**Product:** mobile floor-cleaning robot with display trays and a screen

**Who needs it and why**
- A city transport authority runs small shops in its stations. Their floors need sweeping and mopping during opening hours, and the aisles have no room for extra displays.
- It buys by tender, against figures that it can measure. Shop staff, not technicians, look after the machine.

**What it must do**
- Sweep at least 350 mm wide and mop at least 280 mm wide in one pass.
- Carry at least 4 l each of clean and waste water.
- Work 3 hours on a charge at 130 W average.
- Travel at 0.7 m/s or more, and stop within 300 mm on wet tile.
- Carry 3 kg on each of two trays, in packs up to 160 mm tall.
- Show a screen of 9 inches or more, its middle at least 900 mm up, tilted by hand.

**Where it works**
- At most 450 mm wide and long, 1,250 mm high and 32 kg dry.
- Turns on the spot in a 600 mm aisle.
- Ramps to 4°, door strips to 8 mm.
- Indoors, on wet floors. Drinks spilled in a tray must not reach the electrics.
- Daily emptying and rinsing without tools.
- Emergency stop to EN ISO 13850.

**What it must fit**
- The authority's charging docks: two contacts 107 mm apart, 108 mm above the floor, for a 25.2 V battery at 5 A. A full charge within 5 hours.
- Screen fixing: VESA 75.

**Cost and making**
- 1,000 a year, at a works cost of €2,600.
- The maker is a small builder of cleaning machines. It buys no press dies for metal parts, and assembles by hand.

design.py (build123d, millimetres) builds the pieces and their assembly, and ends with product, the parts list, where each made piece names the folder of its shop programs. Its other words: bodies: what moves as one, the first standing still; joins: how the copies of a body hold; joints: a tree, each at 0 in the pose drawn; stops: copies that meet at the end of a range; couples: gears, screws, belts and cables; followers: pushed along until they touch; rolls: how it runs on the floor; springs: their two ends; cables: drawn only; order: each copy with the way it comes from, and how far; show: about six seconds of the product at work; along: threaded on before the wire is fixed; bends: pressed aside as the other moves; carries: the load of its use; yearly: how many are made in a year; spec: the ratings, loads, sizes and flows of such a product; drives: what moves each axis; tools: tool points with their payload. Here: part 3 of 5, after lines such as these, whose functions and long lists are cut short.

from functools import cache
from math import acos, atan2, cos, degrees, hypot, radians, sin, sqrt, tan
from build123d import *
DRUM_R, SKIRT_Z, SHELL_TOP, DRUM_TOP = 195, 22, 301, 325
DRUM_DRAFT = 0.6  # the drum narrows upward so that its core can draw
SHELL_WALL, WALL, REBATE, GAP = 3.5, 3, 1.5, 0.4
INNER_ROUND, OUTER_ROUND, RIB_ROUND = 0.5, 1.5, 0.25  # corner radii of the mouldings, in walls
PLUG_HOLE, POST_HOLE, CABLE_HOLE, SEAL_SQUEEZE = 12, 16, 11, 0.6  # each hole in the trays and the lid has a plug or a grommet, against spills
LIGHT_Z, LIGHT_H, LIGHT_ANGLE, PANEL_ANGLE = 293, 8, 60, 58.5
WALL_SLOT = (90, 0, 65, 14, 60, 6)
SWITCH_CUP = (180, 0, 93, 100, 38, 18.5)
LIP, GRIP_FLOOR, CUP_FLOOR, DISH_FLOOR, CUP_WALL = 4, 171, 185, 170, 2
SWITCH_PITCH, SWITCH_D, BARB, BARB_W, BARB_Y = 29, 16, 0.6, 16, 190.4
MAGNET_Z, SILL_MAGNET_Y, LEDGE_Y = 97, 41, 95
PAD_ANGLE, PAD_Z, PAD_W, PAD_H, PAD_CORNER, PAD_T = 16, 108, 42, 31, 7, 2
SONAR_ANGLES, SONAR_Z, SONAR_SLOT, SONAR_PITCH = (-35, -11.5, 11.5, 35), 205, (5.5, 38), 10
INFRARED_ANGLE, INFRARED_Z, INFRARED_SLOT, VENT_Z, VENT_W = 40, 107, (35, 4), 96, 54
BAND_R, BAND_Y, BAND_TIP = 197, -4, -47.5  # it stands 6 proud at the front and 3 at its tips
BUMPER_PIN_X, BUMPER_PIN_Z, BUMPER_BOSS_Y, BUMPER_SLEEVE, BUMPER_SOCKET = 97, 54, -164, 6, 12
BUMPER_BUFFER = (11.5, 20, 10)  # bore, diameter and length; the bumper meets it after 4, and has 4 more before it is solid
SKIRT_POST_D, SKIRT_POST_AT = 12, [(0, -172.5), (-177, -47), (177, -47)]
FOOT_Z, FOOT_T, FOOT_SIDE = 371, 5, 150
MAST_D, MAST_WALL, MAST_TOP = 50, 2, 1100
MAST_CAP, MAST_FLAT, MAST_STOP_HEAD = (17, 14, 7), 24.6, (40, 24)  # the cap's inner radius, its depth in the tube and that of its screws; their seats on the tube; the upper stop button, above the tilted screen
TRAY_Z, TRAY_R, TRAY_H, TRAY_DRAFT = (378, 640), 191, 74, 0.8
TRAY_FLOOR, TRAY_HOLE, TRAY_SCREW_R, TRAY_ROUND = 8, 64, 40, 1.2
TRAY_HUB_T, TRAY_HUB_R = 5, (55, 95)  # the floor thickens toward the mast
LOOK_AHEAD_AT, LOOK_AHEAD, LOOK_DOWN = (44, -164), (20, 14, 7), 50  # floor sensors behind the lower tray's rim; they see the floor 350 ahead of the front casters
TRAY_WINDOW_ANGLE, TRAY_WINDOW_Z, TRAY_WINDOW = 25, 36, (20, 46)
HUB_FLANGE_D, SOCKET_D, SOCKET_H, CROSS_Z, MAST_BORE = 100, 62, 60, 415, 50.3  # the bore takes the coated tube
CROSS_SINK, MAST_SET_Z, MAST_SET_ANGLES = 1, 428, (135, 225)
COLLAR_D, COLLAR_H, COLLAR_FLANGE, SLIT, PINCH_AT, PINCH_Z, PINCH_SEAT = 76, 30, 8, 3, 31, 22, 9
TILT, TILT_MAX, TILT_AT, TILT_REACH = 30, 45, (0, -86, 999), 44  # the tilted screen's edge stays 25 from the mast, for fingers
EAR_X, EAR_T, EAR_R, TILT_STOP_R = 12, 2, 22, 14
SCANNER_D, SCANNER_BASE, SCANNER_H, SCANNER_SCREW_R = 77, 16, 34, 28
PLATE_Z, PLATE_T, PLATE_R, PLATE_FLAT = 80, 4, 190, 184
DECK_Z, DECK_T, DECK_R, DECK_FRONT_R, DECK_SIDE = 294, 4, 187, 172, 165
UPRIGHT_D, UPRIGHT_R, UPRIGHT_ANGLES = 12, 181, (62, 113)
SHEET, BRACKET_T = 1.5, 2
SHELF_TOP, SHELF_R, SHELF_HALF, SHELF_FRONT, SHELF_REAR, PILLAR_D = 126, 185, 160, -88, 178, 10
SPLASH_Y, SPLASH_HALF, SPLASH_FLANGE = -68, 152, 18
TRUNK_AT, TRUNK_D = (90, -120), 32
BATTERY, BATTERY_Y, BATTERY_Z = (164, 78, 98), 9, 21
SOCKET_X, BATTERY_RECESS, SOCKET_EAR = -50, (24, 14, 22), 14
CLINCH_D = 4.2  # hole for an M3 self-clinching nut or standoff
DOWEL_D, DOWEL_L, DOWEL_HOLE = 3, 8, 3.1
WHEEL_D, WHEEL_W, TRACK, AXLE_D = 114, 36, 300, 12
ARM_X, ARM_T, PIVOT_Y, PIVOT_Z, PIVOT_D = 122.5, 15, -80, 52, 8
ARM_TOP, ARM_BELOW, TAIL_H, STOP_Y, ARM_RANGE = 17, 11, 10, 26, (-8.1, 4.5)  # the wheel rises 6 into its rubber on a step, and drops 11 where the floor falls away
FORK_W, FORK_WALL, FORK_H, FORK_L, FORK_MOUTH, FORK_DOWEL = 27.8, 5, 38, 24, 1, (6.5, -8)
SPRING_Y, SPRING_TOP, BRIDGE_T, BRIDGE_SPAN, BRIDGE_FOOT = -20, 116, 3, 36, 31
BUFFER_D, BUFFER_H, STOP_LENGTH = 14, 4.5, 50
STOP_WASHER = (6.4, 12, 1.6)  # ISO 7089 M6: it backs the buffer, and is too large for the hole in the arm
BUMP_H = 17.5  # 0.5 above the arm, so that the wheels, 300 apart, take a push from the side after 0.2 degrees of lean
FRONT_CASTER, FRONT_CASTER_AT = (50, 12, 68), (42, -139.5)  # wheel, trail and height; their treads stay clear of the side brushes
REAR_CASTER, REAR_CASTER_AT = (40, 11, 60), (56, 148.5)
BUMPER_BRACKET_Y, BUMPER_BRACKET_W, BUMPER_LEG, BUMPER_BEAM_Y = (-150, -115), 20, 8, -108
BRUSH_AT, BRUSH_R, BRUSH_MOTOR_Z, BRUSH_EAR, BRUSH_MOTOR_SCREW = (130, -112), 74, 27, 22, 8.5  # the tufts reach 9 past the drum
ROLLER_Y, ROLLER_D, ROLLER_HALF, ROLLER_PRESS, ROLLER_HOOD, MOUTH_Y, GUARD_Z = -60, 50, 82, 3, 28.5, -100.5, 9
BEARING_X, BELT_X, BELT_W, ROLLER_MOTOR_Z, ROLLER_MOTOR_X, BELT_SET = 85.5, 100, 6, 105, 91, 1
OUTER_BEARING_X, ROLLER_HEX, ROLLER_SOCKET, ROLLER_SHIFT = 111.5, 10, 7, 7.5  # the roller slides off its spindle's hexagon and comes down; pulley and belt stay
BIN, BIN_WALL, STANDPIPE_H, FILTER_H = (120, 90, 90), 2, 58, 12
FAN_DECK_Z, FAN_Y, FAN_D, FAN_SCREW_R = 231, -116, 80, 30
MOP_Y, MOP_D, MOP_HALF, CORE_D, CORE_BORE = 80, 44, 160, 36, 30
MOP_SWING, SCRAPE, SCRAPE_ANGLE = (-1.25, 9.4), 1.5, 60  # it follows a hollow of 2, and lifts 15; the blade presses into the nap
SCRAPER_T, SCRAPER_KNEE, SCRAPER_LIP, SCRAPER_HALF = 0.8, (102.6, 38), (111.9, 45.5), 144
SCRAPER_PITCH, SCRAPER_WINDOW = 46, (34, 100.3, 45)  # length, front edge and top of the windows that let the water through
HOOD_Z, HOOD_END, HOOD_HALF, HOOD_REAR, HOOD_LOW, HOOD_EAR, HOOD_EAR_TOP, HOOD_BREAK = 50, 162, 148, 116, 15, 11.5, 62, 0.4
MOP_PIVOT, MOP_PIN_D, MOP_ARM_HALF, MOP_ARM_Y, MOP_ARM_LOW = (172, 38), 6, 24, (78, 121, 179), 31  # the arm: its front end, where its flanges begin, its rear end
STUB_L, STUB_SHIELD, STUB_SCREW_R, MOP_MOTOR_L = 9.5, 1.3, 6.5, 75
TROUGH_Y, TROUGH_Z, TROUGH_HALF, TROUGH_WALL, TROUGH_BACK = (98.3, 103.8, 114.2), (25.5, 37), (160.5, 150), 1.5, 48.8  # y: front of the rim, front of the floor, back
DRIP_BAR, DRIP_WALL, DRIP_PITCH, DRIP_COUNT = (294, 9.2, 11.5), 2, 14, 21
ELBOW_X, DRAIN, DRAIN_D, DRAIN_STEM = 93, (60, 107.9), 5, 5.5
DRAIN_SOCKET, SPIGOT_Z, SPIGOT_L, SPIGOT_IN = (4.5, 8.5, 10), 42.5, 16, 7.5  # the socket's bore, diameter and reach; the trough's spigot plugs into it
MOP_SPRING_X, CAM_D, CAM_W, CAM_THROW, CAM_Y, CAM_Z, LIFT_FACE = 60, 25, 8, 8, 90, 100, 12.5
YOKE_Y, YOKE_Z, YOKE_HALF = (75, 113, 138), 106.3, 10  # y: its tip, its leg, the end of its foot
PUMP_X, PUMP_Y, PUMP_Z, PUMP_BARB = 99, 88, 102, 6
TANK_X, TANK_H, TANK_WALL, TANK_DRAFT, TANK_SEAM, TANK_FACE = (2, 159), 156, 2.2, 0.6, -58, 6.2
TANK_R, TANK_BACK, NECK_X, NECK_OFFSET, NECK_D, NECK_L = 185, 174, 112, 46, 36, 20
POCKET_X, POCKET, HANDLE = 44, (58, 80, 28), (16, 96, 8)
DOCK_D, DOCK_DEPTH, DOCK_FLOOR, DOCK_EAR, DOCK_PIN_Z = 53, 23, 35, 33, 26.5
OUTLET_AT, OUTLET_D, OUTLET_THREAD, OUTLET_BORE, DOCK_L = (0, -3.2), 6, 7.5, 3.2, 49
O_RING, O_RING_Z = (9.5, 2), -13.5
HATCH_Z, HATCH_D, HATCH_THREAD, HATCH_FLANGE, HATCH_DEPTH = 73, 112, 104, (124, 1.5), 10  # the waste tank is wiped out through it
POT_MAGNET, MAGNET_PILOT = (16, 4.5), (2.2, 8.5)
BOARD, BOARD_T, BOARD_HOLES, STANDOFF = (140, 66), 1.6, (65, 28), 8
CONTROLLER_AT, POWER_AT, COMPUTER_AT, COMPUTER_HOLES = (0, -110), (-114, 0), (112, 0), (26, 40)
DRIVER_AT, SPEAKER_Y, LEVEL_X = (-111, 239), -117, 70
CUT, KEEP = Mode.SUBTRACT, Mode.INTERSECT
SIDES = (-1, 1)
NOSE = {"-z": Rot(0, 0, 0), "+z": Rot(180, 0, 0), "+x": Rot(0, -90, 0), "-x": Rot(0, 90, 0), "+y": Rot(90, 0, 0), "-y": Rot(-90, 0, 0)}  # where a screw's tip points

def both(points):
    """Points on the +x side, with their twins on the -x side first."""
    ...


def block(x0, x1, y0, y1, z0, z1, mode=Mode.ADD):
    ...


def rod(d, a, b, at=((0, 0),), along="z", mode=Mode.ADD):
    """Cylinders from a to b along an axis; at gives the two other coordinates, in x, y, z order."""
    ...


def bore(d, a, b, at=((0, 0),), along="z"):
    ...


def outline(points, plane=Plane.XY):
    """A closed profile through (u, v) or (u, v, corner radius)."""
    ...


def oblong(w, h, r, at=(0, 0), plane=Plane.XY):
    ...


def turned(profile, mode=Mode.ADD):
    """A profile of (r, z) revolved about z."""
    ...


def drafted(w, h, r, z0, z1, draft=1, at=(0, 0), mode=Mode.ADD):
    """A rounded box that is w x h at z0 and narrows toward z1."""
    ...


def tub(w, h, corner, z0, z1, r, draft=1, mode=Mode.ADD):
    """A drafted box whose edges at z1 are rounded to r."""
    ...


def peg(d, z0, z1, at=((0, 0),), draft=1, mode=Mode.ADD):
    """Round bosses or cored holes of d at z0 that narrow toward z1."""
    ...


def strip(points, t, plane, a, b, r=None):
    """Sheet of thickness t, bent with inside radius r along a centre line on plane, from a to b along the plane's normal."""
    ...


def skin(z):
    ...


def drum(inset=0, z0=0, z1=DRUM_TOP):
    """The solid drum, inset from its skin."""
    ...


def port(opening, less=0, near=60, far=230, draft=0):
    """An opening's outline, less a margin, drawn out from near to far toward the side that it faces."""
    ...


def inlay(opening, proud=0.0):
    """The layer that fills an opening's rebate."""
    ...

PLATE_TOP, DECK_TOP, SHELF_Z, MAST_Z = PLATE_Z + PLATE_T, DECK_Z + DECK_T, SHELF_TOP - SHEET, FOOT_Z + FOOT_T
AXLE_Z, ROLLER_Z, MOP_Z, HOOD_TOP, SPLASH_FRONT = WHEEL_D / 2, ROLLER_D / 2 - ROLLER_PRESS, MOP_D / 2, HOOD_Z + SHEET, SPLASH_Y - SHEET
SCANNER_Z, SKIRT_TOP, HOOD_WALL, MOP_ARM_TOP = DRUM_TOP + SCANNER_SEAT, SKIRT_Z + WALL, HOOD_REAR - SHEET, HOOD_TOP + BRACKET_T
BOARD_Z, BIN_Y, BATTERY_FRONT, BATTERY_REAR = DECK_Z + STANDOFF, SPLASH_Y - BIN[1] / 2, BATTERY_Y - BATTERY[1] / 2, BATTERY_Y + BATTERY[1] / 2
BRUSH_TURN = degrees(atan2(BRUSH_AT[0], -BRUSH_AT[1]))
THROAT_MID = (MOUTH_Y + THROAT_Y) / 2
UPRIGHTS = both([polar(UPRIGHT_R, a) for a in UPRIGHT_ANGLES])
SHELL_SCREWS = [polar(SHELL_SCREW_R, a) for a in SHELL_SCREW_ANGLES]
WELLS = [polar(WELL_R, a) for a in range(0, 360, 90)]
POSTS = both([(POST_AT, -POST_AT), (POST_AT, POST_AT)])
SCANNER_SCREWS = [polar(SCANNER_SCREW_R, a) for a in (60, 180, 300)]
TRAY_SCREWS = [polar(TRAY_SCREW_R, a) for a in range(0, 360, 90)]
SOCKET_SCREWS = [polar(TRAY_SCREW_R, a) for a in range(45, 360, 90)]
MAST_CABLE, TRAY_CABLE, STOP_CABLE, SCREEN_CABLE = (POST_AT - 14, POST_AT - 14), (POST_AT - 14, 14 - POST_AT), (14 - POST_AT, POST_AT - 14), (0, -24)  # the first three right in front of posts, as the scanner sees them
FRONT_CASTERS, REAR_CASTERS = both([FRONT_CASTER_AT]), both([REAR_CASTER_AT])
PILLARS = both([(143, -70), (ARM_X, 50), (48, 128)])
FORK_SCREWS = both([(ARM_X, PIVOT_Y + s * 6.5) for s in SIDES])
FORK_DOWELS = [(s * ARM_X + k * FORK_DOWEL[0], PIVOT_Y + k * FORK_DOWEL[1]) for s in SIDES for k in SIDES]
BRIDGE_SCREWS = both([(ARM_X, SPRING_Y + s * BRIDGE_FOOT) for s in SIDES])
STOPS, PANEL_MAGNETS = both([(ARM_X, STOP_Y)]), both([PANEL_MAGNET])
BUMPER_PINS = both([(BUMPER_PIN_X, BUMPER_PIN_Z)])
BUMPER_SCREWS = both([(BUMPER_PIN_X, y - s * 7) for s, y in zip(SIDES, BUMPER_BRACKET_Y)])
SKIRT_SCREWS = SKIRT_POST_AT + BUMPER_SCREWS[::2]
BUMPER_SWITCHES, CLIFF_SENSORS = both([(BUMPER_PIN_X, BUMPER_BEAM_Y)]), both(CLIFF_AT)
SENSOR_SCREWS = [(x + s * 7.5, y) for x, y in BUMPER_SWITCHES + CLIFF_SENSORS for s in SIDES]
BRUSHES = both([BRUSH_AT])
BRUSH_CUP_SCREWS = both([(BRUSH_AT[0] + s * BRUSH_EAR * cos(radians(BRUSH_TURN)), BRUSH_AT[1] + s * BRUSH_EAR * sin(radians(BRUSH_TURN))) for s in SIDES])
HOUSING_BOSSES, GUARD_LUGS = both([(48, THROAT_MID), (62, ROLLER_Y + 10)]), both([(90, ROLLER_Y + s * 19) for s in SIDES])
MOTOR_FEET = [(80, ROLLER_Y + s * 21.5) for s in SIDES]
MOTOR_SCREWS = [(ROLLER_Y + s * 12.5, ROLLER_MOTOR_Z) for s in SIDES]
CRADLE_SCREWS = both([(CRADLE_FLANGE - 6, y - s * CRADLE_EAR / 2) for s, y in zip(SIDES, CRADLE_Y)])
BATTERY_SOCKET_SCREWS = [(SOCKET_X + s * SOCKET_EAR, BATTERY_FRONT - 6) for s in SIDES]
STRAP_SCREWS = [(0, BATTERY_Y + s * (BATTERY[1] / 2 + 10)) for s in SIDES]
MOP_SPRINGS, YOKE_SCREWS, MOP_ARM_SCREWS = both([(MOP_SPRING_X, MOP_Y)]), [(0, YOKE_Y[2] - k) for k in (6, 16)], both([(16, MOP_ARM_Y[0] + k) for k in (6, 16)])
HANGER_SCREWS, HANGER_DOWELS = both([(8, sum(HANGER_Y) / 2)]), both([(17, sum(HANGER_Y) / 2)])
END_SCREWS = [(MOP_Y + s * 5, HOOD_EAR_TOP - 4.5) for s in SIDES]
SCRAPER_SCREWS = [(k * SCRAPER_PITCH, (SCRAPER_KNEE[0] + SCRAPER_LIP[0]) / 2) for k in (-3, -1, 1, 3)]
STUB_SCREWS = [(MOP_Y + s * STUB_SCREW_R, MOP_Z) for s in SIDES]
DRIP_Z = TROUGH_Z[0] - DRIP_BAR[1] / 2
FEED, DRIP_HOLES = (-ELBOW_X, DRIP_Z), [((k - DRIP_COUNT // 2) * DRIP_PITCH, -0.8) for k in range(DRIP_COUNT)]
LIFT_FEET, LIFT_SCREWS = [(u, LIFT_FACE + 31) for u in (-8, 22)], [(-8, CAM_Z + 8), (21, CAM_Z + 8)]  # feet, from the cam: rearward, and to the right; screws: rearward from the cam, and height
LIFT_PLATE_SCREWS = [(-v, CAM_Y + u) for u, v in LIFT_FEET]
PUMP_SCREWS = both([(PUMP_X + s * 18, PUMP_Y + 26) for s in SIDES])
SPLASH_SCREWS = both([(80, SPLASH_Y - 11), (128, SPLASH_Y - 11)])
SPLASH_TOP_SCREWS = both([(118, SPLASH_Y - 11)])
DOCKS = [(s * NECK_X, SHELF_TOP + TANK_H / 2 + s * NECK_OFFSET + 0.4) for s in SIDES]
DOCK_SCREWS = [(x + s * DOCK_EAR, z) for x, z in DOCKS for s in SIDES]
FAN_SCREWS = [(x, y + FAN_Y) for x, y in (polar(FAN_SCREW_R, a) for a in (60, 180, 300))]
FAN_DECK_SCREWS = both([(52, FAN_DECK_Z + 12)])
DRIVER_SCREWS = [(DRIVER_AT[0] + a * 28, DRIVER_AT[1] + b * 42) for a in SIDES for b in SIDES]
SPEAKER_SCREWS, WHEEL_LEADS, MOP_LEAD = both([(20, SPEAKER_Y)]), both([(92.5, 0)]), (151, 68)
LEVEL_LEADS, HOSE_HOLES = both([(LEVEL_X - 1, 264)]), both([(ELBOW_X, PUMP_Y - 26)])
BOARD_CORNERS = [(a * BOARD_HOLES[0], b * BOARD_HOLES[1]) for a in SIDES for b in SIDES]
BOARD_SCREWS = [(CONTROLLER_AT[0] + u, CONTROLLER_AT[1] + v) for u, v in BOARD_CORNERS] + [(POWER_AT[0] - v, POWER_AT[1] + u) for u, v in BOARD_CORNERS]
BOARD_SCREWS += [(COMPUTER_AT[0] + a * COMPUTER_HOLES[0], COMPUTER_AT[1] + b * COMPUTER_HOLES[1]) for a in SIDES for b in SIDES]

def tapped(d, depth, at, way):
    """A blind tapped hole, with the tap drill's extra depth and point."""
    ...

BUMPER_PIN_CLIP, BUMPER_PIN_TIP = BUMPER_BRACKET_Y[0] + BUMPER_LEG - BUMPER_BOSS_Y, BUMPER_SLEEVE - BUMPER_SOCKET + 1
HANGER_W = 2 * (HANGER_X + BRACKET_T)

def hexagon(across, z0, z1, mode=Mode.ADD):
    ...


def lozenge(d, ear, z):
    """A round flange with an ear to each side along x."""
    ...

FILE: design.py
@cache
def make_dip_tube():
    """Its foot is bonded to the trough's floor; its spigot points along +x."""
    high, r = SPIGOT_Z - TROUGH_Z[0] - TROUGH_WALL, DRAIN_D / 2
    with BuildPart() as p:
        with BuildLine(Plane.XZ) as way:
            FilletPolyline((0, 0), (0, high), (SPIGOT_L, high), radius=DRAIN_D)
        with BuildSketch():
            Circle(r)
            Circle(r - 0.6, mode=CUT)
        sweep(path=way.line)
        chamfer(p.edges().group_by(Axis.X)[-1].sort_by(SortBy.RADIUS)[-1], 0.4)
        extrude(oblong(20, 5.4, 2), 0.6)
        bore(3.2, -4, 4, [(0, 2.4)], "x")  # the strainer's windows; its mesh is left undrawn
    return p.part


@cache
def make_drain_seal():
    """A rubber elbow under the hood, on the drain's stem; its flared mouth looks along -x and leads the spigot in."""
    (inner, outer, reach), z = DRAIN_SOCKET, SPIGOT_Z - HOOD_Z
    with BuildPart() as p:
        for d, mode in ((outer, Mode.ADD), (inner, CUT)):
            rod(d, z - d / 2 + 0.1, 0, mode=mode)
            rod(d - 0.1, -reach, 0, [(0, z)], "x", mode)
        add(Solid.make_cone(inner / 2 + 1.3, inner / 2 - 0.2, 2, Plane((-reach, 0, z), z_dir=(1, 0, 0))), mode=CUT)
    return p.part


@cache
def make_scraper():
    """Screwed under the hood. Its edge presses into the nap along the whole roller, the water runs through the windows at its knee, and its lip guides the trough."""
    t, r, a, (length, front, top) = SCRAPER_T, MOP_D / 2 - SCRAPE, radians(SCRAPE_ANGLE), SCRAPER_WINDOW
    edge, z = (MOP_Y + r * cos(a), MOP_Z + r * sin(a)), HOOD_Z - t / 2
    side = [(MOP_HALF - 5, edge[0] - 1), (MOP_HALF, edge[0] + 4), (MOP_HALF, front), (SCRAPER_HALF, front), (SCRAPER_HALF, HOOD_REAR)]  # the corners lead the roller in
    with BuildPart() as p:
        strip([edge, SCRAPER_KNEE, (SCRAPER_KNEE[0], z), (SCRAPER_LIP[0], z), SCRAPER_LIP], t, Plane.YZ, -MOP_HALF, MOP_HALF)
        extrude(outline(side + [(-x, y) for x, y in reversed(side)]), HOOD_Z, dir=(0, 0, 1), mode=KEEP)
        for x in ((k + 0.5) * SCRAPER_PITCH for k in range(-3, 3)):
            at_drain = abs(x - DRAIN[0]) < length / 2
            block(x - length / 2, x + length / 2, front, HOOD_REAR, MOP_Z, HOOD_Z if at_drain else top, CUT)
        bore(3.4, HOOD_Z - t, HOOD_Z, SCRAPER_SCREWS)
    return p.part


@cache
def make_drip_bar():
    """Its open side is bonded to the hood's rear wall; it wets the nap after the scraper, on its way to the floor."""
    (length, high, deep), w = DRIP_BAR, DRIP_WALL
    with BuildPart() as p:
        tub(length, high, 3.5, 0, -deep, OUTER_ROUND * w, 0.6)
        tub(length - 2 * w, high - 2 * w, 3.5 - w, 0, w - deep, INNER_ROUND * w, 0.6, CUT)
        bore(1.2, -deep, 0, DRIP_HOLES)
    return p.part


@cache
def make_elbow(stem, d=4):
    """A hose elbow: its stem points to -z, its barb to -y."""
    # the barb's ridges and the hose's ear clamp are left undrawn
    with BuildPart() as p:
        rod(d, -stem, 0)
        rod(8, 0, 9)
        rod(d + 0.5, -14, 0, [(0, 5)], "y")
        bore(d - 1.2, -stem, 7.2)
        bore(d - 1.3, -14, 0, [(0, 5)], "y")
    return p.part


@cache
def make_dock_elbow():
    """A banjo elbow: its hexagon is tightened, and its barb, along -y, then turned to the hose."""
    # its sealing ring, the barb's ridges and the hose's ear clamp are left undrawn
    with BuildPart() as p:
        rod(OUTLET_D, -OUTLET_D, 0)
        rod(10, 0, 8)
        hexagon(8, 8, 11)
        rod(4.5, -14, 0, [(0, 4)], "y")
        bore(3, -OUTLET_D, 6)
        bore(2.8, -14, 0, [(0, 4)], "y")
    return p.part


@cache
def make_bush(inner, outer, flange, length):
    with BuildPart() as p:
        turned([(inner / 2, -1), (flange / 2, -1), (flange / 2, 0), (outer / 2, 0), (outer / 2, length), (inner / 2, length)])
    return p.part


@cache
def make_lift_yoke():
    """Its foot stands on the mop arm, and its tip lies over the cam."""
    t, (tip, leg, heel) = BRACKET_T, YOKE_Y
    with BuildPart() as p:
        strip([(tip, YOKE_Z + t / 2), (leg, YOKE_Z + t / 2), (leg, MOP_ARM_TOP + t / 2), (heel, MOP_ARM_TOP + t / 2)], t, Plane.YZ, -YOKE_HALF, YOKE_HALF)
        bore(3.4, MOP_ARM_TOP, MOP_ARM_TOP + t, YOKE_SCREWS)
    return p.part


@cache
def make_lift_cam():
    """An eccentric disc; its shaft hole lies toward +y."""
    with BuildPart() as p:
        rod(CAM_D, 0, CAM_W)
        bore(6, 0, CAM_W, [(0, CAM_THROW)])
        bore(4, -CAM_D, CAM_THROW, [(0, CAM_W / 2)], "y")
    return p.part


@cache
def make_lift_bracket():
    """The lift's pieces are drawn with the cam on the z axis and the shaft along y."""
    t, y = BRACKET_T, LIFT_FACE + BRACKET_T / 2
    with BuildPart() as p:
        strip([(y, CAM_Z + 14), (y, PLATE_TOP + t / 2), (LIFT_FEET[0][1] + 6, PLATE_TOP + t / 2)], t, Plane.YZ, -15, 29)
        bore(3.4, PLATE_TOP, PLATE_TOP + t, LIFT_FEET)
        bore(3.4, y - t, y + t, LIFT_SCREWS, "y")
        bore(10.2, y - t, y + t, [(0, CAM_Z)], "y")
    return p.part


@cache
def make_lift_motor():
    y = LIFT_FACE + BRACKET_T
    with BuildPart() as p:
        block(-13, 27, y + 2.5, y + 22.5, CAM_Z - 13, CAM_Z + 13)
        rod(24, 27, 55, [(y + 12.5, CAM_Z)], "x")
        rod(7, y, y + 3, LIFT_SCREWS, "y")
        rod(10, y - 2, y + 3, [(0, CAM_Z)], "y")
        block(-27, -13, y + 5, y + 11, CAM_Z - 10, CAM_Z + 10)  # limit switches
        block(-27, -13, y + 13, y + 19, CAM_Z - 10, CAM_Z + 10)
        bore(6.1, y - 2, y + 15, [(0, CAM_Z)], "y")
        bore(3, y, y + 6, LIFT_SCREWS, "y")
    return p.part


@cache
def make_lift_shaft():
    with BuildPart() as p:
        rod(6, -5, LIFT_FACE + BRACKET_T + 15, [(0, CAM_Z)], "y")
        block(-3, 3, -5, 5, CAM_Z - 4, CAM_Z - 2.5, CUT)
    return p.part


# ---------------------------------------------------------------- tanks and pumps
@cache
def make_pump():
    z = PUMP_Z - PLATE_TOP
    with BuildPart() as p:
        rod(27, 0, 28, [(0, z)], "y")
        rod(24.4, 28, 58, [(0, z)], "y")
        rod(4.5, -10, 0, both([(PUMP_BARB, z)]), "y")
        block(-23, 23, 20, 32, 0, 3)
        block(-11, 11, 20, 32, 0, z)
        bore(3.4, 0, 3, both([(18, 26)]))
    return p.part


def tank_section(inset, z1, draft, mode=Mode.ADD):
    drafted(TANK_X[1] - TANK_X[0] - 2 * inset, TANK_H - 2 * inset, 9 - inset, 0, z1, draft, (sum(TANK_X) / 2, 0), mode)


def tank_solid(inset):
    """z runs rearward from the weld seam; the back follows the drum and has a pocket for a hand, with a seat for the handle at each end."""
    back = TANK_BACK - TANK_SEAM - inset
    with BuildPart() as p:
        tank_section(inset, back, TANK_DRAFT)
        rod(2 * (TANK_R - inset), -TANK_H, TANK_H, [(0, -TANK_SEAM)], "y", KEEP)
        for (w, h, deep), play, r in ((POCKET, 0, 8), (HANDLE, 1, 1)):
            drafted(w + play + 2 * inset, h + play + 2 * inset, r + inset, TANK_BACK - TANK_SEAM + 1, back - deep, 1, (POCKET_X, 0), CUT)
    return p.part


@cache
def make_tank_body():
    with BuildPart() as p:
        add(tank_solid(0))
        add(tank_solid(TANK_WALL), mode=CUT)
    return p.part


HATCH = Pos(sum(TANK_X) / 2, HATCH_Z * tan(radians(TANK_DRAFT)) - TANK_H / 2, HATCH_Z) * Rot(90 - TANK_DRAFT, 0, 0)  # on the face that is the waste tank's top


def hatch_opening():
    return Solid.make_cylinder(HATCH_D / 2 + 0.1, TANK_H, Plane((HATCH.position.X, -TANK_H / 4, HATCH_Z), z_dir=(0, -1, 0)))


@cache
def make_waste_tank_body():
    with BuildPart() as p:
        add(make_tank_body())
        add(hatch_opening(), mode=CUT)
    return p.part


@cache
def make_hatch_ring():
    """Its flange lies on z = 0; the lid seals on its inner ledge."""
    (d, t), r, inner = HATCH_FLANGE, HATCH_D / 2, HATCH_THREAD / 2
    with BuildPart() as p:
        turned([(inner, t), (d / 2 - t, t), (d / 2, 0.5), (d / 2, 0), (r, 0), (r, -HATCH_DEPTH - 2), (inner - 3, -HATCH_DEPTH - 2), (inner - 3, -HATCH_DEPTH), (inner, -HATCH_DEPTH)])
    return p.part


@cache
def make_hatch_lid():
    """A flush screw lid, turned by the bar across its dish."""
    # its sealing ring and the hollows in its rim are left undrawn
    r, dish, t = HATCH_THREAD / 2, 34, HATCH_FLANGE[1]
    with BuildPart() as p:
        turned([(0, -HATCH_DEPTH), (r, -HATCH_DEPTH), (r, t), (dish, t), (dish - 0.5, 2 - HATCH_DEPTH), (0, 2 - HATCH_DEPTH)])
        block(-dish - 1, dish + 1, -2, 2, 1 - HATCH_DEPTH, t)
    return p.part

@cache
def make_tank_handle():
    """Four fingers hook behind it, to draw the tank and to carry it."""
    w, length, t = HANDLE
    with BuildPart() as p:
        extrude(oblong(w, t, 2, plane=Plane.XZ), length / 2, both=True)
    return p.part


@cache
def make_tank_front():
    neck = [(NECK_X, -NECK_OFFSET)]
    with BuildPart() as p:
        tank_section(0, -TANK_FACE, 2)
        rod(NECK_D, -TANK_FACE - NECK_L, -TANK_FACE, neck)  # moulded thread 36 x 3, drawn plain
        tank_section(TANK_WALL, TANK_WALL - TANK_FACE, 2, CUT)
        peg(NECK_D - 4.4, -1, -TANK_FACE - NECK_L, neck, mode=CUT)
        peg(7, 1 - TANK_FACE, 11 - TANK_FACE, [(NECK_X, 0)])  # blind boss for the magnet's screw
        bore(MAGNET_PILOT[0], -TANK_FACE, MAGNET_PILOT[1] - TANK_FACE, [(NECK_X, 0)])
    return p.part


@cache
def make_tank_cap(d):
    """It seals on z = 0; the valve's spigot points to -z."""
    # its gasket and the sprung poppet that the dock's pin opens are left undrawn
    with BuildPart() as p:
        groove = [(6, O_RING_Z - 1.3), (O_RING[0] / 2, O_RING_Z - 1.3), (O_RING[0] / 2, O_RING_Z + 1.3), (6, O_RING_Z + 1.3)]
        turned([(2.5, -17), (5, -17), (6, -16), *groove, (6, -3), (d / 2, -3, 2), (d / 2, 14), (NECK_D / 2, 14), (NECK_D / 2, 0), (2.5, 0)])
    return p.part


@cache
def make_o_ring():
    with BuildPart() as p:
        Torus(sum(O_RING) / 2, O_RING[1] / 2)
    return p.part


@cache
def make_pot_magnet():
    d, h = POT_MAGNET
    with BuildPart() as p:
        turned([(1.7, 0), (d / 2, 0), (d / 2, h), (3.2, h), (1.7, h - 1.5)])
    return p.part


@cache
def make_tank_dock():
    """The cap's O-ring seals in its bore, and its pin pushes the cap's valve open."""
    r = DOCK_D / 2
    with BuildPart() as p:
        turned([(0, 0), (r, 0), (r - 0.5, DOCK_DEPTH + 2.2, 2), (8.7, DOCK_DEPTH + 2.2), (8.5, DOCK_FLOOR + 2.5), (0, DOCK_FLOOR + 2.5)])
        peg(13, DOCK_DEPTH + 2, DOCK_L, [OUTLET_AT])
        extrude(lozenge(DOCK_D + 3, DOCK_EAR, 0), 2.5, dir=(0, 0, 1))
        turned([(0, 0), (r - 2.2, 0), (r - 2.7, DOCK_DEPTH), (7.3, DOCK_DEPTH), (6.4, DOCK_DEPTH + 1), (6.25, DOCK_FLOOR), (0, DOCK_FLOOR)], CUT)
        peg(2.6, DOCK_FLOOR, DOCK_PIN_Z)
        tapped(OUTLET_D, OUTLET_THREAD, (*OUTLET_AT, DOCK_L), (0, 0, -1))
        bore(OUTLET_BORE, DOCK_FLOOR, DOCK_L, [OUTLET_AT])
        bore(3.4, 0, 2.5, both([(DOCK_EAR, 0)]))
    return p.part


# ---------------------------------------------------------------- boards, sensors and switches
def bare_board():
    with BuildPart() as p:
        extrude(oblong(*BOARD, 3), BOARD_T)
        bore(3.2, 0, BOARD_T, BOARD_CORNERS)
    return p.part


@cache
def make_power_board():
    return bare_board()


@cache
def make_controller_board():
    return bare_board()


@cache
def make_computer():
    with BuildPart() as p:
        extrude(oblong(60, 88, 3), BOARD_T)
        bore(3.2, 0, BOARD_T, [(a * COMPUTER_HOLES[0], b * COMPUTER_HOLES[1]) for a in SIDES for b in SIDES])
        block(-20, 20, -24, 20, BOARD_T, 5)
        for x in range(-19, 20, 4):
            block(x - 0.7, x + 0.7, -24, 20, 5, 14)  # heat sink
        block(-20, 20, 29, 44, BOARD_T, 10)  # sockets
        block(-20, 20, -44, -32, BOARD_T, 10)
    return p.part


@cache
def make_servo_driver():
    """Its back lies on z = 0."""
    with BuildPart() as p:
        extrude(oblong(72, 100, 3), 20)
        for x in range(-20, 21, 8):
            block(x - 1, x + 1, -32, 32, 20, 26)
        block(-30, 30, -48, -37, 20, 26)  # motor and encoder plugs
        block(-30, 30, 37, 48, 20, 26)  # supply and bus plugs
        bore(3, 0, 6, [(x - DRIVER_AT[0], z - DRIVER_AT[1]) for x, z in DRIVER_SCREWS])
    return p.part


@cache
def make_speaker():
    with BuildPart() as p:
        extrude(oblong(50, 28, 5), 16)
        turned([(0, 13), (5, 12), (12, 16), (0, 16)], CUT)
        bore(3, 0, 6, [(x, 0) for x, _ in SPEAKER_SCREWS])
    return p.part


@cache
def make_floor_sensor(height, slot):
    """A sensor that hangs under the base plate by two screws; its socket looks up through the plate."""
    with BuildPart() as p:
        extrude(oblong(22, 11, 2), -height)
        bore(3, -6, 0, both([(7.5, 0)]))
        block(-2.7, 2.7, -2.2, 2.2, -4, 0, CUT)
        if slot:
            block(-slot / 2, slot / 2, -6, 6, -height, 14 - height, CUT)
        else:
            bore(5, -height, 1 - height, both([(4, 0)]))
    return p.part


@cache
def make_look_ahead_sensor():
    """Its back is z = 0; its two eyes look along -y and down."""
    (w, deep, high), run = LOOK_AHEAD, (LOOK_AHEAD[2] - 1.5) * tan(radians(LOOK_DOWN))
    with BuildPart() as p:
        extrude(outline([(-deep / 2, 0), (-deep / 2, -1.5), (run - deep / 2, -high), (deep / 2, -high), (deep / 2, 0)], Plane.YZ), w / 2, both=True)
        eyes = Pos(0, (run - deep) / 2, -(high + 1.5) / 2) * Rot(LOOK_DOWN - 90, 0, 0)
        add([eyes * Pos(s * 4, 0, -1) * Solid.make_cylinder(2, 1.5) for s in SIDES], mode=CUT)
    return p.part


@cache
def make_sonar():
    """Bonded inside the drum; its two ports stand in the slots."""
    step = degrees(SONAR_PITCH / 2 / DRUM_R)
    with BuildPart() as p:
        add(port((0, 0, SONAR_Z, 24, 46, 2), 0, 176, 200) & drum(SHELL_WALL, 150, 250))
        add([(port((0, s * skin(SONAR_Z) * sin(radians(step)), SONAR_Z, SONAR_SLOT[0] - 0.6, SONAR_SLOT[1] - 0.6, 1.5), 0, 180) & drum(0.3)) for s in SIDES])
    return p.part


@cache
def make_infrared():
    with BuildPart() as p:
        add(port((0, 0, INFRARED_Z, 40, 14, 2), 0, 179) & drum(SHELL_WALL))
        add(port((0, 0, INFRARED_Z, INFRARED_SLOT[0] - 3, INFRARED_SLOT[1], 1.5), 0, 180) & drum(REBATE))
    return p.part


@cache
def make_line_laser():
    with BuildPart() as p:
        add(port((0, 0, 153, 31, 40, 3), 0, 168) & drum(SHELL_WALL))
        bore(9, -200, -186, [(0, 143), (0, 163)], "y")
    return p.part


@cache
def make_wall_sensor():
    with BuildPart() as p:
        add(inlay(WALL_SLOT, 0.3))
        add(port(WALL_SLOT, 3.3, 186) & drum(1))
    return p.part


@cache
def make_light_strip():
    with BuildPart() as p:
        add((port((0, 0, LIGHT_Z - 0.5, 306, LIGHT_H, 1)) & drum(SHELL_WALL)) - drum(SHELL_WALL + 2))
    return p.part


@cache
def make_button(head, high):
    """A 16 mm panel switch; the panel's face is z = 0."""
    with BuildPart() as p:
        turned([(0, -26), (SWITCH_D / 2, -26), (SWITCH_D / 2, 0), (9.5, 0), (9.5, high - 6), (head / 2, high - 6), (head / 2, high, 3), (0, high)])
    return p.part


@cache
def make_key_switch():
    """The key is left out: it comes out at "run"."""
    with BuildPart() as p:
        add(make_button(18, 7))
        block(-0.8, 0.8, -3.5, 3.5, 2, 7, CUT)
    return p.part


@cache
def make_scanner_base():
    with BuildPart() as p:
        turned([(0, 0), (SCANNER_D / 2, 0), (SCANNER_D / 2, SCANNER_BASE, 3), (10, SCANNER_BASE), (10, SCANNER_BASE + 6), (0, SCANNER_BASE + 6)])
        bore(3, 0, 6, SCANNER_SCREWS)
    return p.part


@cache
def make_scanner_head():
    z = SCANNER_BASE + 0.3
    with BuildPart() as p:
        turned([(10.05, z), (34, z), (33, SCANNER_H, 3), (0, SCANNER_H), (0, SCANNER_BASE + 6), (10.05, SCANNER_BASE + 6)])
        bore(9, -40, -29, both([(9, z + 9)]), "y")
    return p.part


@cache
def make_slab(w, h, t):
    with BuildPart() as p:
        extrude(oblong(w, h, 2), t)
    return p.part


@cache
def make_grommet(hole, inner, wall):
    r = hole / 2
    with BuildPart() as p:
        turned([(inner / 2, -1.5), (r + 1.5, -1.5), (r + 1.5, 0), (r, 0), (r, wall), (r + 1.5, wall), (r + 1.5, wall + 1.5), (inner / 2, wall + 1.5)])
    return p.part


@cache
def make_plug(hole, head):
    """A soft, hollow blanking plug; its head lies on z = 0."""
    r = (hole + SEAL_SQUEEZE) / 2
    with BuildPart() as p:
        turned([(0, -0.5), (r - 2, -0.5), (r - 2, -5), (r - 0.8, -5), (r, -3.5), (r, 0), (head / 2, 0), (head / 2, 1, 0.6), (0, 1)])
    return p.part


@cache
def make_mast_grommet():
    with BuildPart() as p:
        turned([(3, -5), (6, -5), (7, -3.2), (6, -3.2), (6, 0), (8, 0), (7, 2), (3, 2)])
    return p.part


@cache
def make_tilt_knob():
    with BuildPart() as p:
        rod(12, 0, 5)
        with BuildSketch(Plane.XY.offset(5)):
            Circle(13)
            with PolarLocations(15, 6):
                Circle(4.5, mode=CUT)
        extrude(amount=11)
        bore(6, 0, 14)
    return p.part


@cache
def make_carton():
    with BuildPart() as p:
        block(-60, 60, -22, 22, 0, 175)
    return p.part


@cache
def make_snack_box():
    with BuildPart() as p:
        drafted(86, 66, 3, 168, 0, 3)
    return p.part


# ---------------------------------------------------------------- standard parts
HEADS = {"ISO7380": {3: (5.7, 1.65), 4: (7.6, 2.2), 5: (9.5, 2.75), 6: (10.5, 3.3)}, "ISO4762": {4: (7, 4), 5: (8.5, 5), 6: (10, 6)}, "TAPPING": {2.9: (5.5, 2.4)}}


@cache
def make_screw(kind, d, length):
    with BuildPart() as p:
        tip = [(0, -length), (0.4 * d, -length), (d / 2, 0.12 * d - length)]
        if kind == "ISO4026":
            turned([*tip, (d / 2, 0), (0, 0)])
            hexagon(d / 2, -d / 2, 0, CUT)
        elif kind == "WOOD":
            turned([(0, -length), (d / 2, 1.2 * d - length), (d / 2, -d / 2), (d, 0), (0, 0)])
        elif kind == "ISO10642":
            turned([*tip, (d / 2, -0.62 * d), (1.12 * d, 0), (0, 0)])
            hexagon(0.66 * d, -d / 2, 0, CUT)
        else:
            r, h = HEADS[kind][d][0] / 2, HEADS[kind][d][1]
            crown = [(r, 0.9 * h), (0.9 * r, h)] if kind == "ISO4762" else [(r, 0.2 * h), (0.8 * r, 0.65 * h), (0.5 * r, h)]
            turned([*tip, (d / 2, 0), (r, 0), *crown, (0, h)])
            hexagon((0.8 if kind == "ISO4762" else 0.6) * d, h / 3, h, CUT)
    return p.part


@cache
def make_thumb_screw(length):
    """M3, with a knurled head and a coin slot."""
    with BuildPart() as p:
        turned([(0, -length), (1.2, -length), (1.5, 0.3 - length), (1.5, 0), (4, 0), (4, 5.5), (3.5, 6), (0, 6)])
        block(-4, 4, -0.6, 0.6, 4.8, 6, CUT)
    return p.part


@cache
def make_dowel():
    r = DOWEL_D / 2
    with BuildPart() as p:
        turned([(0, 0), (r - 0.3, 0), (r, 0.3), (r, DOWEL_L - 0.3), (r - 0.3, DOWEL_L), (0, DOWEL_L)])
    return p.part


@cache
def make_nut(d, across, high):
    with BuildPart() as p:
        hexagon(across, 0, high)
        bore(d, 0, high)
    return p.part


@cache
def make_e_clip(groove, outer):
    """Open toward +x."""
    with BuildPart() as p:
        rod(outer, 0, 0.7)
        bore(groove, 0, 0.7)
        block(0, outer, -0.42 * groove, 0.42 * groove, 0, 0.7, CUT)
    return p.part


@cache
def make_disc(d, high):
    with BuildPart() as p:
        rod(d, 0, high)
    return p.part


@cache
def make_insert(d):
    with BuildPart() as p:
        rod(d + 1, -6, 0)
        bore(d, -6, 0)
    return p.part


@cache
def make_clinch_nut():
    with BuildPart() as p:
        turned([(1.5, -0.9), (CLINCH_D / 2, -0.9), (CLINCH_D / 2, 0), (3.15, 0), (3.15, 1.5), (1.5, 1.5)])
    return p.part


# ---------------------------------------------------------------- where each copy stands
def on(points, z, turn=Rot()):
    return [Pos(x, y, z) * turn for x, y in points]


def on_y(points, y, turn):
    return [Pos(x, y, z) * turn for x, z in points]


def on_x(points, x, turn):
    return [Pos(x, y, z) * turn for y, z in points]


def caster_wheels(points, d, trail, h):
    return on([(x, y + trail) for x, y in points], d / 2, TO["+x"])


HERE, UP = [Pos()], NOSE["+z"]
TO = {"+x": Rot(0, 90, 0), "-x": Rot(0, -90, 0), "+y": Rot(-90, 0, 0), "-y": Rot(90, 0, 0)}  # where a piece's +z points
INBOARD = {-1: Rot(0, 0, 180) * TO["-x"], 1: TO["-x"]}  # its +x points up on both sides
ARMS = [Pos(s * ARM_X, PIVOT_Y, PIVOT_Z) for s in SIDES]
HUBS = [Pos(s * TRACK / 2, 0, AXLE_Z) * INBOARD[s] for s in SIDES]
PIVOT_PINS = [Pos(s * (ARM_X + FORK_W / 2), PIVOT_Y, PIVOT_Z) * INBOARD[s] for s in SIDES]
CUPS = [Pos(x, y, BRUSH_MOTOR_Z) * Rot(0, 0, s * BRUSH_TURN) for s, (x, y) in zip(SIDES, BRUSHES)]
TUFT_TURNS = (200, 343)
BUMPER_RODS = on_y(BUMPER_PINS, BUMPER_BOSS_Y, TO["+y"])
ROLLER = Pos(0, ROLLER_Y, ROLLER_Z) * TO["+x"]  # its +x points down
ROLLER_MOTOR = Pos(ROLLER_MOTOR_X, ROLLER_Y, ROLLER_MOTOR_Z) * TO["+x"]
STUBS = [Pos(s * HOOD_END, MOP_Y, MOP_Z) * INBOARD[s] for s in SIDES]
MOP_MOTOR = STUBS[1] * Pos(0, 0, STUB_L)
MOP_TUBE = Pos(-MOP_HALF, MOP_Y, MOP_Z) * TO["+x"]
LIFT = Pos(0, CAM_Y, 0) * Rot(0, 0, 90)
MOP_HINGE = Pos(HANGER_W / 2, *MOP_PIVOT) * TO["-x"]
TANKS = [Pos(0, TANK_SEAM, SHELF_TOP) * Rot(-TANK_DRAFT, 0, 0) * Pos(0, 0, TANK_H / 2) * TO["+y"] * Rot(0, 0, turn) for turn in (180, 0)]  # the clean tank is the waste tank turned over
CAPS = [tank * Pos(NECK_X, -NECK_OFFSET, -TANK_FACE - NECK_L) for tank in TANKS]
TANK_MAGNETS = [tank * Pos(NECK_X, 0, -TANK_FACE) * UP for tank in TANKS]
DOCK_SEATS = on_y(DOCKS, SPLASH_FRONT, TO["-y"])
FAN = Pos(0, FAN_Y, FAN_DECK_Z + SHEET)
COLLAR = Pos(0, 0, TRAY_Z[1] + TRAY_FLOOR) * Rot(0, 0, -135) * UP
SCREEN_ARM = Pos(0, 0, TILT_AT[2])
SCREEN = Pos(TILT_AT) * Rot(90 - TILT, 0, 0) * Pos(0, 0, TILT_REACH)
SWITCHES = [Pos(k * SWITCH_PITCH, CUP_FLOOR, SWITCH_CUP[2]) * TO["+y"] for k in (-1, 0, 1)]
MAST_STOP = Pos(0, 0, MAST_TOP + WALL)
CARTON_ANGLES, SNACK_ANGLES = range(-24, 336, 60), range(0, 360, 45)
CARTONS = [Rot(0, 0, a) * Pos(0, -132, TRAY_Z[1] + TRAY_FLOOR + WALL) for a in CARTON_ANGLES]
PANES = [Pos(0, 0, z) * Rot(0, 0, s * TRAY_WINDOW_ANGLE) for z in TRAY_Z for s in SIDES]
EAR_OUT = EAR_X + EAR_T

AT = {
    "Base plate": HERE, "Deck": HERE, "Tank shelf": HERE, "Splash wall": HERE, "Battery cradle": HERE, "Battery strap": HERE,
    "Upright": on(UPRIGHTS, PLATE_TOP),
    "Upright screw, thread lock": on(UPRIGHTS, PLATE_Z, UP) + on(UPRIGHTS, DECK_TOP),
    "Shelf pillar": on(PILLARS, PLATE_TOP),
    "Shelf stud": on(PILLARS, SHELF_TOP, UP),
    "Pillar screw, thread lock": on(PILLARS, PLATE_Z, UP),
    "Splash wall screw": on(SPLASH_SCREWS, SHELF_Z, UP),
    "Wall top screw": on(SPLASH_TOP_SCREWS, DECK_TOP),
    "Wall clinch nut": on(SPLASH_SCREWS, SHELF_TOP + SHEET) + on(SPLASH_TOP_SCREWS, DECK_Z - SHEET, UP) + on_y(DOCK_SCREWS + FAN_DECK_SCREWS, SPLASH_Y, TO["+y"]),
    "Trunk grommet": on(both([TRUNK_AT]), DECK_Z),
    "Lead grommet": on(WHEEL_LEADS + BRUSHES + HOSE_HOLES + [MOP_LEAD], PLATE_Z),
    "Dowel": on(FORK_DOWELS + HANGER_DOWELS, PLATE_TOP - DOWEL_L),
    "Cradle screw": on(CRADLE_SCREWS, PLATE_Z - BRACKET_T, UP),
    "Battery": [Pos(0, BATTERY_Y, BATTERY_Z)],
    "Battery socket": [Pos(SOCKET_X, BATTERY_FRONT, PLATE_TOP)],
    "Battery socket screw": on(BATTERY_SOCKET_SCREWS, PLATE_TOP + 3),
    "Battery pad": [Pos(0, BATTERY_Y, BATTERY_Z + BATTERY[2])],
    "Strap screw": on(STRAP_SCREWS, PLATE_TOP + SHEET),
    "Pivot fork": on(both([(ARM_X, PIVOT_Y)]), PLATE_Z, UP),
    "Fork screw, thread lock": on(FORK_SCREWS, PLATE_TOP),
    "Swing arm": ARMS,
    "Pivot bush": [arm * Pos(s * ARM_T / 2, 0, 0) * INBOARD[s] for arm in ARMS for s in SIDES],
    "Pivot pin": PIVOT_PINS,
    "Pivot clip": [pin * Pos(0, 0, FORK_W + 0.25) for pin in PIVOT_PINS],
    "Hub motor stator": HUBS, "Hub motor rotor": HUBS, "Tyre": HUBS,
    "Hub motor brake": [hub * Pos(0, 0, -10) for hub in HUBS],
    "Axle nut, thread lock": [Pos(s * (ARM_X - ARM_T / 2), 0, AXLE_Z) * INBOARD[s] for s in SIDES],
    "Axle set screw, thread lock": on(both([(ARM_X, 0)]), AXLE_Z - AXLE_D / 2 + 1 - 10, UP),
    "Spring seat screw, thread lock": on(both([(ARM_X, SPRING_Y)]), PIVOT_Z + ARM_TOP) + on(both([(ARM_X, SPRING_Y)]), SPRING_TOP, UP) + on(MOP_SPRINGS, HOOD_TOP) + on(MOP_SPRINGS, PLATE_Z, UP),
    "Suspension spring": on(both([(ARM_X, SPRING_Y)]), PIVOT_Z + ARM_TOP),
    "Spring bridge": on(both([(ARM_X, SPRING_Y)]), PLATE_TOP),
    "Bridge screw, thread lock": on(BRIDGE_SCREWS, PLATE_TOP + BRIDGE_T),
    "Stop screw": on(STOPS, PLATE_Z - STOP_LENGTH, UP),
    "Stop nut": on(STOPS, PLATE_TOP),
    "Spring seat nut": on(both([(ARM_X, SPRING_Y)]), SPRING_TOP + BRIDGE_T) + on(MOP_SPRINGS, HOOD_Z, UP),
    "Stop washer": on(STOPS, PLATE_Z - STOP_LENGTH),
    "Buffer": on(STOPS, PLATE_Z - STOP_LENGTH + STOP_WASHER[2]),
    "Bump rubber": on(STOPS, PLATE_Z - BUMP_H),
    "Caster stem": on(REAR_CASTERS, 0), "Caster fork": on(REAR_CASTERS, 0), "Caster wheel": caster_wheels(REAR_CASTERS, *REAR_CASTER),
    "Front caster stem": on(FRONT_CASTERS, 0), "Front caster fork": on(FRONT_CASTERS, 0), "Front caster wheel": caster_wheels(FRONT_CASTERS, *FRONT_CASTER),
    "Caster spacer": on(REAR_CASTERS, REAR_CASTER[2]), "Front caster spacer": on(FRONT_CASTERS, FRONT_CASTER[2]),
    "Caster nut": on(FRONT_CASTERS + REAR_CASTERS, PLATE_TOP),
    "Bumper": [Pos(0, BAND_Y, 0)],
    "Bumper pin": BUMPER_RODS, "Bumper spring": BUMPER_RODS,
    "Bumper clip": [pin * Pos(0, 0, BUMPER_PIN_CLIP) * Rot(0, 0, turn) for pin, turn in zip(BUMPER_RODS, (180, 0))],
    "Bumper buffer": on_y(BUMPER_PINS, BUMPER_BRACKET_Y[0], TO["-y"]) + on(SKIRT_POST_AT[:1], BUMPER_PIN_Z - BUMPER_BUFFER[2] / 2),
    "Bumper bracket": on(both([(BUMPER_PIN_X, 0)]), 0),
    "Bumper bracket screw, thread lock": on(BUMPER_SCREWS + SKIRT_POST_AT, PLATE_TOP),
    "Skirt": HERE, "Skirt post": on(SKIRT_POST_AT, SKIRT_TOP), "Skirt screw": on(SKIRT_SCREWS, SKIRT_Z, UP),
    "Bumper switch": on(BUMPER_SWITCHES, PLATE_Z),
    "Cliff sensor": on(CLIFF_SENSORS, PLATE_Z),
    "Look-ahead sensor": on(both([LOOK_AHEAD_AT]), TRAY_Z[0] + TRAY_FLOOR),
    "Sensor screw": on(SENSOR_SCREWS + SPEAKER_SCREWS, PLATE_TOP),
    "Brush cup": CUPS, "Brush gearmotor": CUPS,
    "Brush shaft": [Pos(x, y, BRUSH_MOTOR_Z) * Rot(0, 0, a) for (x, y), a in zip(BRUSHES, TUFT_TURNS)],
    "Side brush": [Pos(x, y, 0) * Rot(0, 0, a) for (x, y), a in zip(BRUSHES, TUFT_TURNS)],
    "Brush screw, thread lock": on(BRUSHES, BRUSH_MOTOR_Z - 15, UP),
    "Brush motor screw": [cup * Pos(s * BRUSH_MOTOR_SCREW, 0, -2.5) * UP for cup in CUPS for s in SIDES],
    "Brush cup screw": on(BRUSH_CUP_SCREWS, PLATE_Z - 2.5, UP),
    "Roller housing": HERE, "Roller guard": HERE, "Motor bracket": HERE,
    "Housing screw": on(HOUSING_BOSSES, PLATE_TOP),
    "Guard screw": on(GUARD_LUGS, ROLLER_Z - 2.5, UP),
    "Guard insert": on(GUARD_LUGS, ROLLER_Z, UP),
    "Squeegee": [Pos(0, ROLLER_Y + ROLLER_HOOD, ROLLER_Z) * Rot(-91, 0, 0) * Pos(0, 13.5, 0)],
    "Roller shaft": [ROLLER], "Roller spindle": [ROLLER], "Roller brush": [ROLLER],
    "Roller set screw": [ROLLER * Pos(-11, 0, 0) * NOSE["+x"]],
    "Roller bearing inner ring": [ROLLER * Pos(0, 0, z) for z in (-BEARING_X - 7, BEARING_X, OUTER_BEARING_X)],
    "Roller bearing outer ring": [ROLLER * Pos(0, 0, z) for z in (-BEARING_X - 7, BEARING_X, OUTER_BEARING_X)],
    "Roller pulley": [ROLLER * Pos(0, 0, BELT_X)],
    "Pulley set screw, thread lock": [ROLLER * Pos(-9, 0, BELT_X + 7.5) * NOSE["+x"]],
    "Roller belt": [Pos(BELT_X, ROLLER_Y, ROLLER_Z) * TO["-x"]],
    "Roller motor": [ROLLER_MOTOR], "Roller motor shaft": [ROLLER_MOTOR],
    "Motor pulley": [Pos(BELT_X, ROLLER_Y, ROLLER_MOTOR_Z) * TO["+x"]],
    "Roller motor screw, thread lock": on_x(MOTOR_SCREWS, ROLLER_MOTOR_X + BRACKET_T, NOSE["-x"]),
    "Motor bracket screw, thread lock": on(MOTOR_FEET, PLATE_TOP + BRACKET_T),
    "Throat gasket": [Pos(0, THROAT_MID, SHELF_Z - 5)],
    "Dust bin": [Pos(0, BIN_Y, SHELF_TOP)],
    "Filter": [Pos(0, BIN_Y, SHELF_TOP + BIN[2])],
    "Filter gasket": [Pos(0, BIN_Y - 1.5, FAN_DECK_Z - 4)],
    "Fan deck": HERE, "Fan": [FAN], "Impeller": [FAN], "Silencer": [FAN],
    "Fan screw": on(FAN_SCREWS, FAN_DECK_Z, UP),
    "Fan deck screw": on_y(FAN_DECK_SCREWS, SPLASH_FRONT - SHEET, NOSE["+y"]),
    "Mop hood": HERE, "Mop arm": HERE, "Mop hanger": HERE, "Lift yoke": HERE, "Trough": HERE, "Scraper": HERE,
    "Mop arm screw, thread lock": on(MOP_ARM_SCREWS, MOP_ARM_TOP),
    "Scraper screw, thread lock": on(SCRAPER_SCREWS, HOOD_Z - SCRAPER_T, UP),
    "Arm clinch nut": on(YOKE_SCREWS, HOOD_TOP, UP),
    "Mop bush": [Pos(s * MOP_ARM_HALF, *MOP_PIVOT) * INBOARD[s] for s in SIDES],
    "Mop pin": [MOP_HINGE], "Mop pin clip": [MOP_HINGE * Pos(0, 0, z) for z in (-0.9, HANGER_W + 0.2)],
    "Hanger screw, thread lock": on(HANGER_SCREWS, PLATE_Z - BRACKET_T, UP),
    "Mop end plate": on(both([(HOOD_END + BRACKET_T / 2, 0)]), 0),
    "End plate screw": on_x(END_SCREWS[:1], HOOD_END + BRACKET_T, NOSE["-x"]),
    "End plate nut": on_x(END_SCREWS[1:], HOOD_END + BRACKET_T, TO["+x"]),
    "Thumb screw": on_x(END_SCREWS[:1], -HOOD_END - BRACKET_T, NOSE["+x"]),
    "End plate stud": on_x(END_SCREWS[1:], SHEET - HOOD_END, TO["-x"]) + on_x(END_SCREWS[1:], HOOD_END - SHEET, TO["+x"]),
    "Hood clinch nut": on(MOP_ARM_SCREWS, HOOD_Z, UP) + on_x(END_SCREWS[:1], SHEET - HOOD_END, TO["+x"]) + on_x(END_SCREWS[:1], HOOD_END - SHEET, TO["-x"]) + on(SCRAPER_SCREWS, HOOD_TOP),
    "Mop stub": [STUBS[0] * Rot(0, 0, 90), STUBS[1]],
    "Idle stub screw, thread lock": on_x(STUB_SCREWS, -HOOD_END - BRACKET_T, NOSE["+x"]),
    "Mop motor screw, thread lock": on_x(STUB_SCREWS, HOOD_END + BRACKET_T, NOSE["-x"]),
    "Mop bearing inner ring": [stub * Pos(0, 0, STUB_L - 7) for stub in STUBS],
    "Mop bearing outer ring": [stub * Pos(0, 0, STUB_L - 7) for stub in STUBS],
    "Lead bush": [STUBS[1] * Pos(0, 0, -BRACKET_T)], "Stub plug": [STUBS[0] * Pos(0, 0, -BRACKET_T) * UP],
    "Mop gearmotor": [MOP_MOTOR], "Mop motor shaft": [MOP_MOTOR],
    "Drive plug": [MOP_MOTOR * Pos(0, 0, MOP_MOTOR_L + 3)],
    "Mop core": [MOP_TUBE], "Mop sleeve": [MOP_TUBE],
    "Drip bar": [Pos(0, HOOD_WALL, DRIP_Z) * TO["+y"]],
    "Feed elbow": on_y([FEED], HOOD_REAR, TO["+y"]),
    "Drain elbow": on([DRAIN], HOOD_TOP, Rot(0, 0, 90)), "Drain seal": on([DRAIN], HOOD_Z),
    "Dock elbow": [seat * Pos(*OUTLET_AT, DOCK_L) for seat in DOCK_SEATS],
    "Dip tube": [Pos(DRAIN[0] - DRAIN_SOCKET[2] + SPIGOT_IN - SPIGOT_L, DRAIN[1], TROUGH_Z[0] + TROUGH_WALL)],
    "Mop spring": on(MOP_SPRINGS, HOOD_TOP),
    "Yoke screw, thread lock": on(YOKE_SCREWS, MOP_ARM_TOP + BRACKET_T),
    "Lift bracket": [LIFT], "Lift gearmotor": [LIFT], "Lift shaft": [LIFT],
    "Lift cam": [LIFT * Pos(0, CAM_W / 2, CAM_Z - CAM_THROW) * TO["-y"]],
    "Cam set screw, thread lock": [Pos(0, CAM_Y, CAM_Z - 2.5 - 16) * UP],
    "Lift motor screw, thread lock": [LIFT * at for at in on_y(LIFT_SCREWS, LIFT_FACE, NOSE["+y"])],
    "Lift bracket screw, thread lock": on(LIFT_PLATE_SCREWS, PLATE_TOP + BRACKET_T),
    "Pump": on(both([(PUMP_X, PUMP_Y)]), PLATE_TOP),
    "Pump screw": on(PUMP_SCREWS, PLATE_TOP + 3),
    "Tank body": TANKS[:1], "Waste tank body": TANKS[1:], "Tank front": TANKS,
    "Hatch ring": [TANKS[1] * HATCH], "Hatch lid": [TANKS[1] * HATCH],
    "Tank handle": [tank * Pos(POCKET_X, 0, TANK_BACK - TANK_SEAM - HANDLE[2] / 2) for tank in TANKS],
    "Clean tank cap": CAPS[:1], "Waste tank cap": CAPS[1:],
    "Cap O-ring": [cap * Pos(0, 0, O_RING_Z) for cap in CAPS],
    "Tank magnet": TANK_MAGNETS,
    "Tank magnet screw": [magnet * Pos(0, 0, POT_MAGNET[1] - 0.2) for magnet in TANK_MAGNETS],
    "Tank dock": DOCK_SEATS,

    "Dock screw": on_y(DOCK_SCREWS, SPLASH_FRONT - 2.5, NOSE["+y"]),
    "Tank sensor": on_y(both([(LEVEL_X, 205)]), SPLASH_Y, TO["+y"]),
    "Servo driver": on_y([DRIVER_AT], SPLASH_FRONT, TO["-y"]),
    "Speaker": on([(0, SPEAKER_Y)], PLATE_Z, UP),
    "Driver screw": on_y(DRIVER_SCREWS, SPLASH_Y, NOSE["-y"]),
    "Controller board": [Pos(*CONTROLLER_AT, BOARD_Z)],
    "Power board": [Pos(*POWER_AT, BOARD_Z) * Rot(0, 0, 90)],
    "Navigation computer": [Pos(*COMPUTER_AT, BOARD_Z)],
    "Standoff": on(BOARD_SCREWS, DECK_Z),
    "Board screw": on(BOARD_SCREWS, BOARD_Z + BOARD_T),
    "Antenna": on(both([(50, 130)]), DRUM_TOP - WALL, UP),
    "Drum shell": HERE, "Top cover": HERE, "Service panel": HERE, "Mop door": HERE, "Mop button": HERE, "Switch cup": HERE, "Front cover": HERE, "Light guide": HERE, "Light strip": HERE, "Wall sensor": HERE,
    "Shell screw": on(SHELL_SCREWS, SHELL_TOP),
    "Cover screw": on(WELLS, DECK_TOP + WALL),
    "Door magnet": [Pos(UPRIGHTS[1][0] - UPRIGHT_D / 2, UPRIGHTS[1][1], MAGNET_Z) * TO["-x"], Pos(-PLATE_FLAT, SILL_MAGNET_Y, PLATE_Z + PLATE_T / 2) * TO["-x"]],
    "Panel magnet": on_y(PANEL_MAGNETS, SHELF_REAR, TO["+y"]),
    "Grip": [Rot(0, 0, 90 * s) for s in SIDES],
    "Side window": [Rot(0, 0, -90)], "Line laser": [Rot(0, 0, -90)],
    "Charging pad": [Rot(0, 0, s * PAD_ANGLE) * Pos(0, REBATE - skin(PAD_Z), PAD_Z) * Rot(90 - DRUM_DRAFT, 0, 0) for s in SIDES],
    "Ultrasonic sensor": [Rot(0, 0, a) for a in SONAR_ANGLES],
    "Infrared sensor": [Rot(0, 0, s * INFRARED_ANGLE) for s in SIDES],
    "Stop button": SWITCHES[1:2], "Main switch": SWITCHES[:1], "Reset button": SWITCHES[2:],
    "Switch nut": [switch * Pos(0, 0, -CUP_WALL - 3) for switch in SWITCHES] + [MAST_STOP * Pos(0, 0, -WALL - 3)],
    "Laser scanner base": [Pos(0, 0, SCANNER_Z)], "Laser scanner head": [Pos(0, 0, SCANNER_Z)], "Scanner seal": [Pos(0, 0, DRUM_TOP)],
    "Post grommet": on(POSTS, DRUM_TOP - WALL), "Lid grommet": on([MAST_CABLE, STOP_CABLE], DRUM_TOP - WALL), "Sensor lead grommet": on([TRAY_CABLE], DRUM_TOP - WALL),
    "Sealing plug": on(WELLS, DRUM_TOP) + [at for z in TRAY_Z for at in on(POSTS, z + TRAY_FLOOR + WALL)],
    "Scanner screw": on(SCANNER_SCREWS, DRUM_TOP - WALL, UP),
    "Post": on(POSTS, DECK_TOP),
    "Post screw, thread lock": on(POSTS, DECK_Z, UP) + on(POSTS, MAST_Z),
    "Foot plate": [Pos(0, 0, FOOT_Z)],
    "Mast socket": [Pos(0, 0, MAST_Z)], "Mast": [Pos(0, 0, MAST_Z)],
    "Socket screw, thread lock": on(SOCKET_SCREWS, FOOT_Z, UP),
    "Mast cross screw, thread lock": [Pos(SOCKET_D / 2 - CROSS_SINK, 0, CROSS_Z) * NOSE["-x"]],
    "Mast set screw, thread lock": [Rot(0, 0, a) * Pos(0, -MAST_D / 2 - 6, MAST_SET_Z) * NOSE["+y"] for a in MAST_SET_ANGLES],
    "Tray": [Pos(0, 0, z) for z in TRAY_Z],
    "Tray screw": [at for z in TRAY_Z for at in on(TRAY_SCREWS, z + TRAY_FLOOR + TRAY_HUB_T)],
    "Tray window": PANES[:2] + PANES[3:], "Amber tray window": PANES[2:3],
    "Tray collar": [COLLAR],
    "Collar pinch screw": [COLLAR * Pos(PINCH_SEAT, PINCH_AT + 1.5, PINCH_Z) * NOSE["-x"]],
    "Collar key screw, thread lock": [COLLAR * Pos(0, -COLLAR_D / 2, PINCH_Z) * NOSE["+y"]],
    "Mast cap": [Pos(0, 0, MAST_TOP)],
    "Mast cap screw, thread lock": on_x([(0, MAST_TOP - MAST_CAP[2])], MAST_FLAT, NOSE["-x"]) + on_x([(0, MAST_TOP - MAST_CAP[2])], -MAST_FLAT, NOSE["+x"]),
    "Mast stop button": [MAST_STOP],
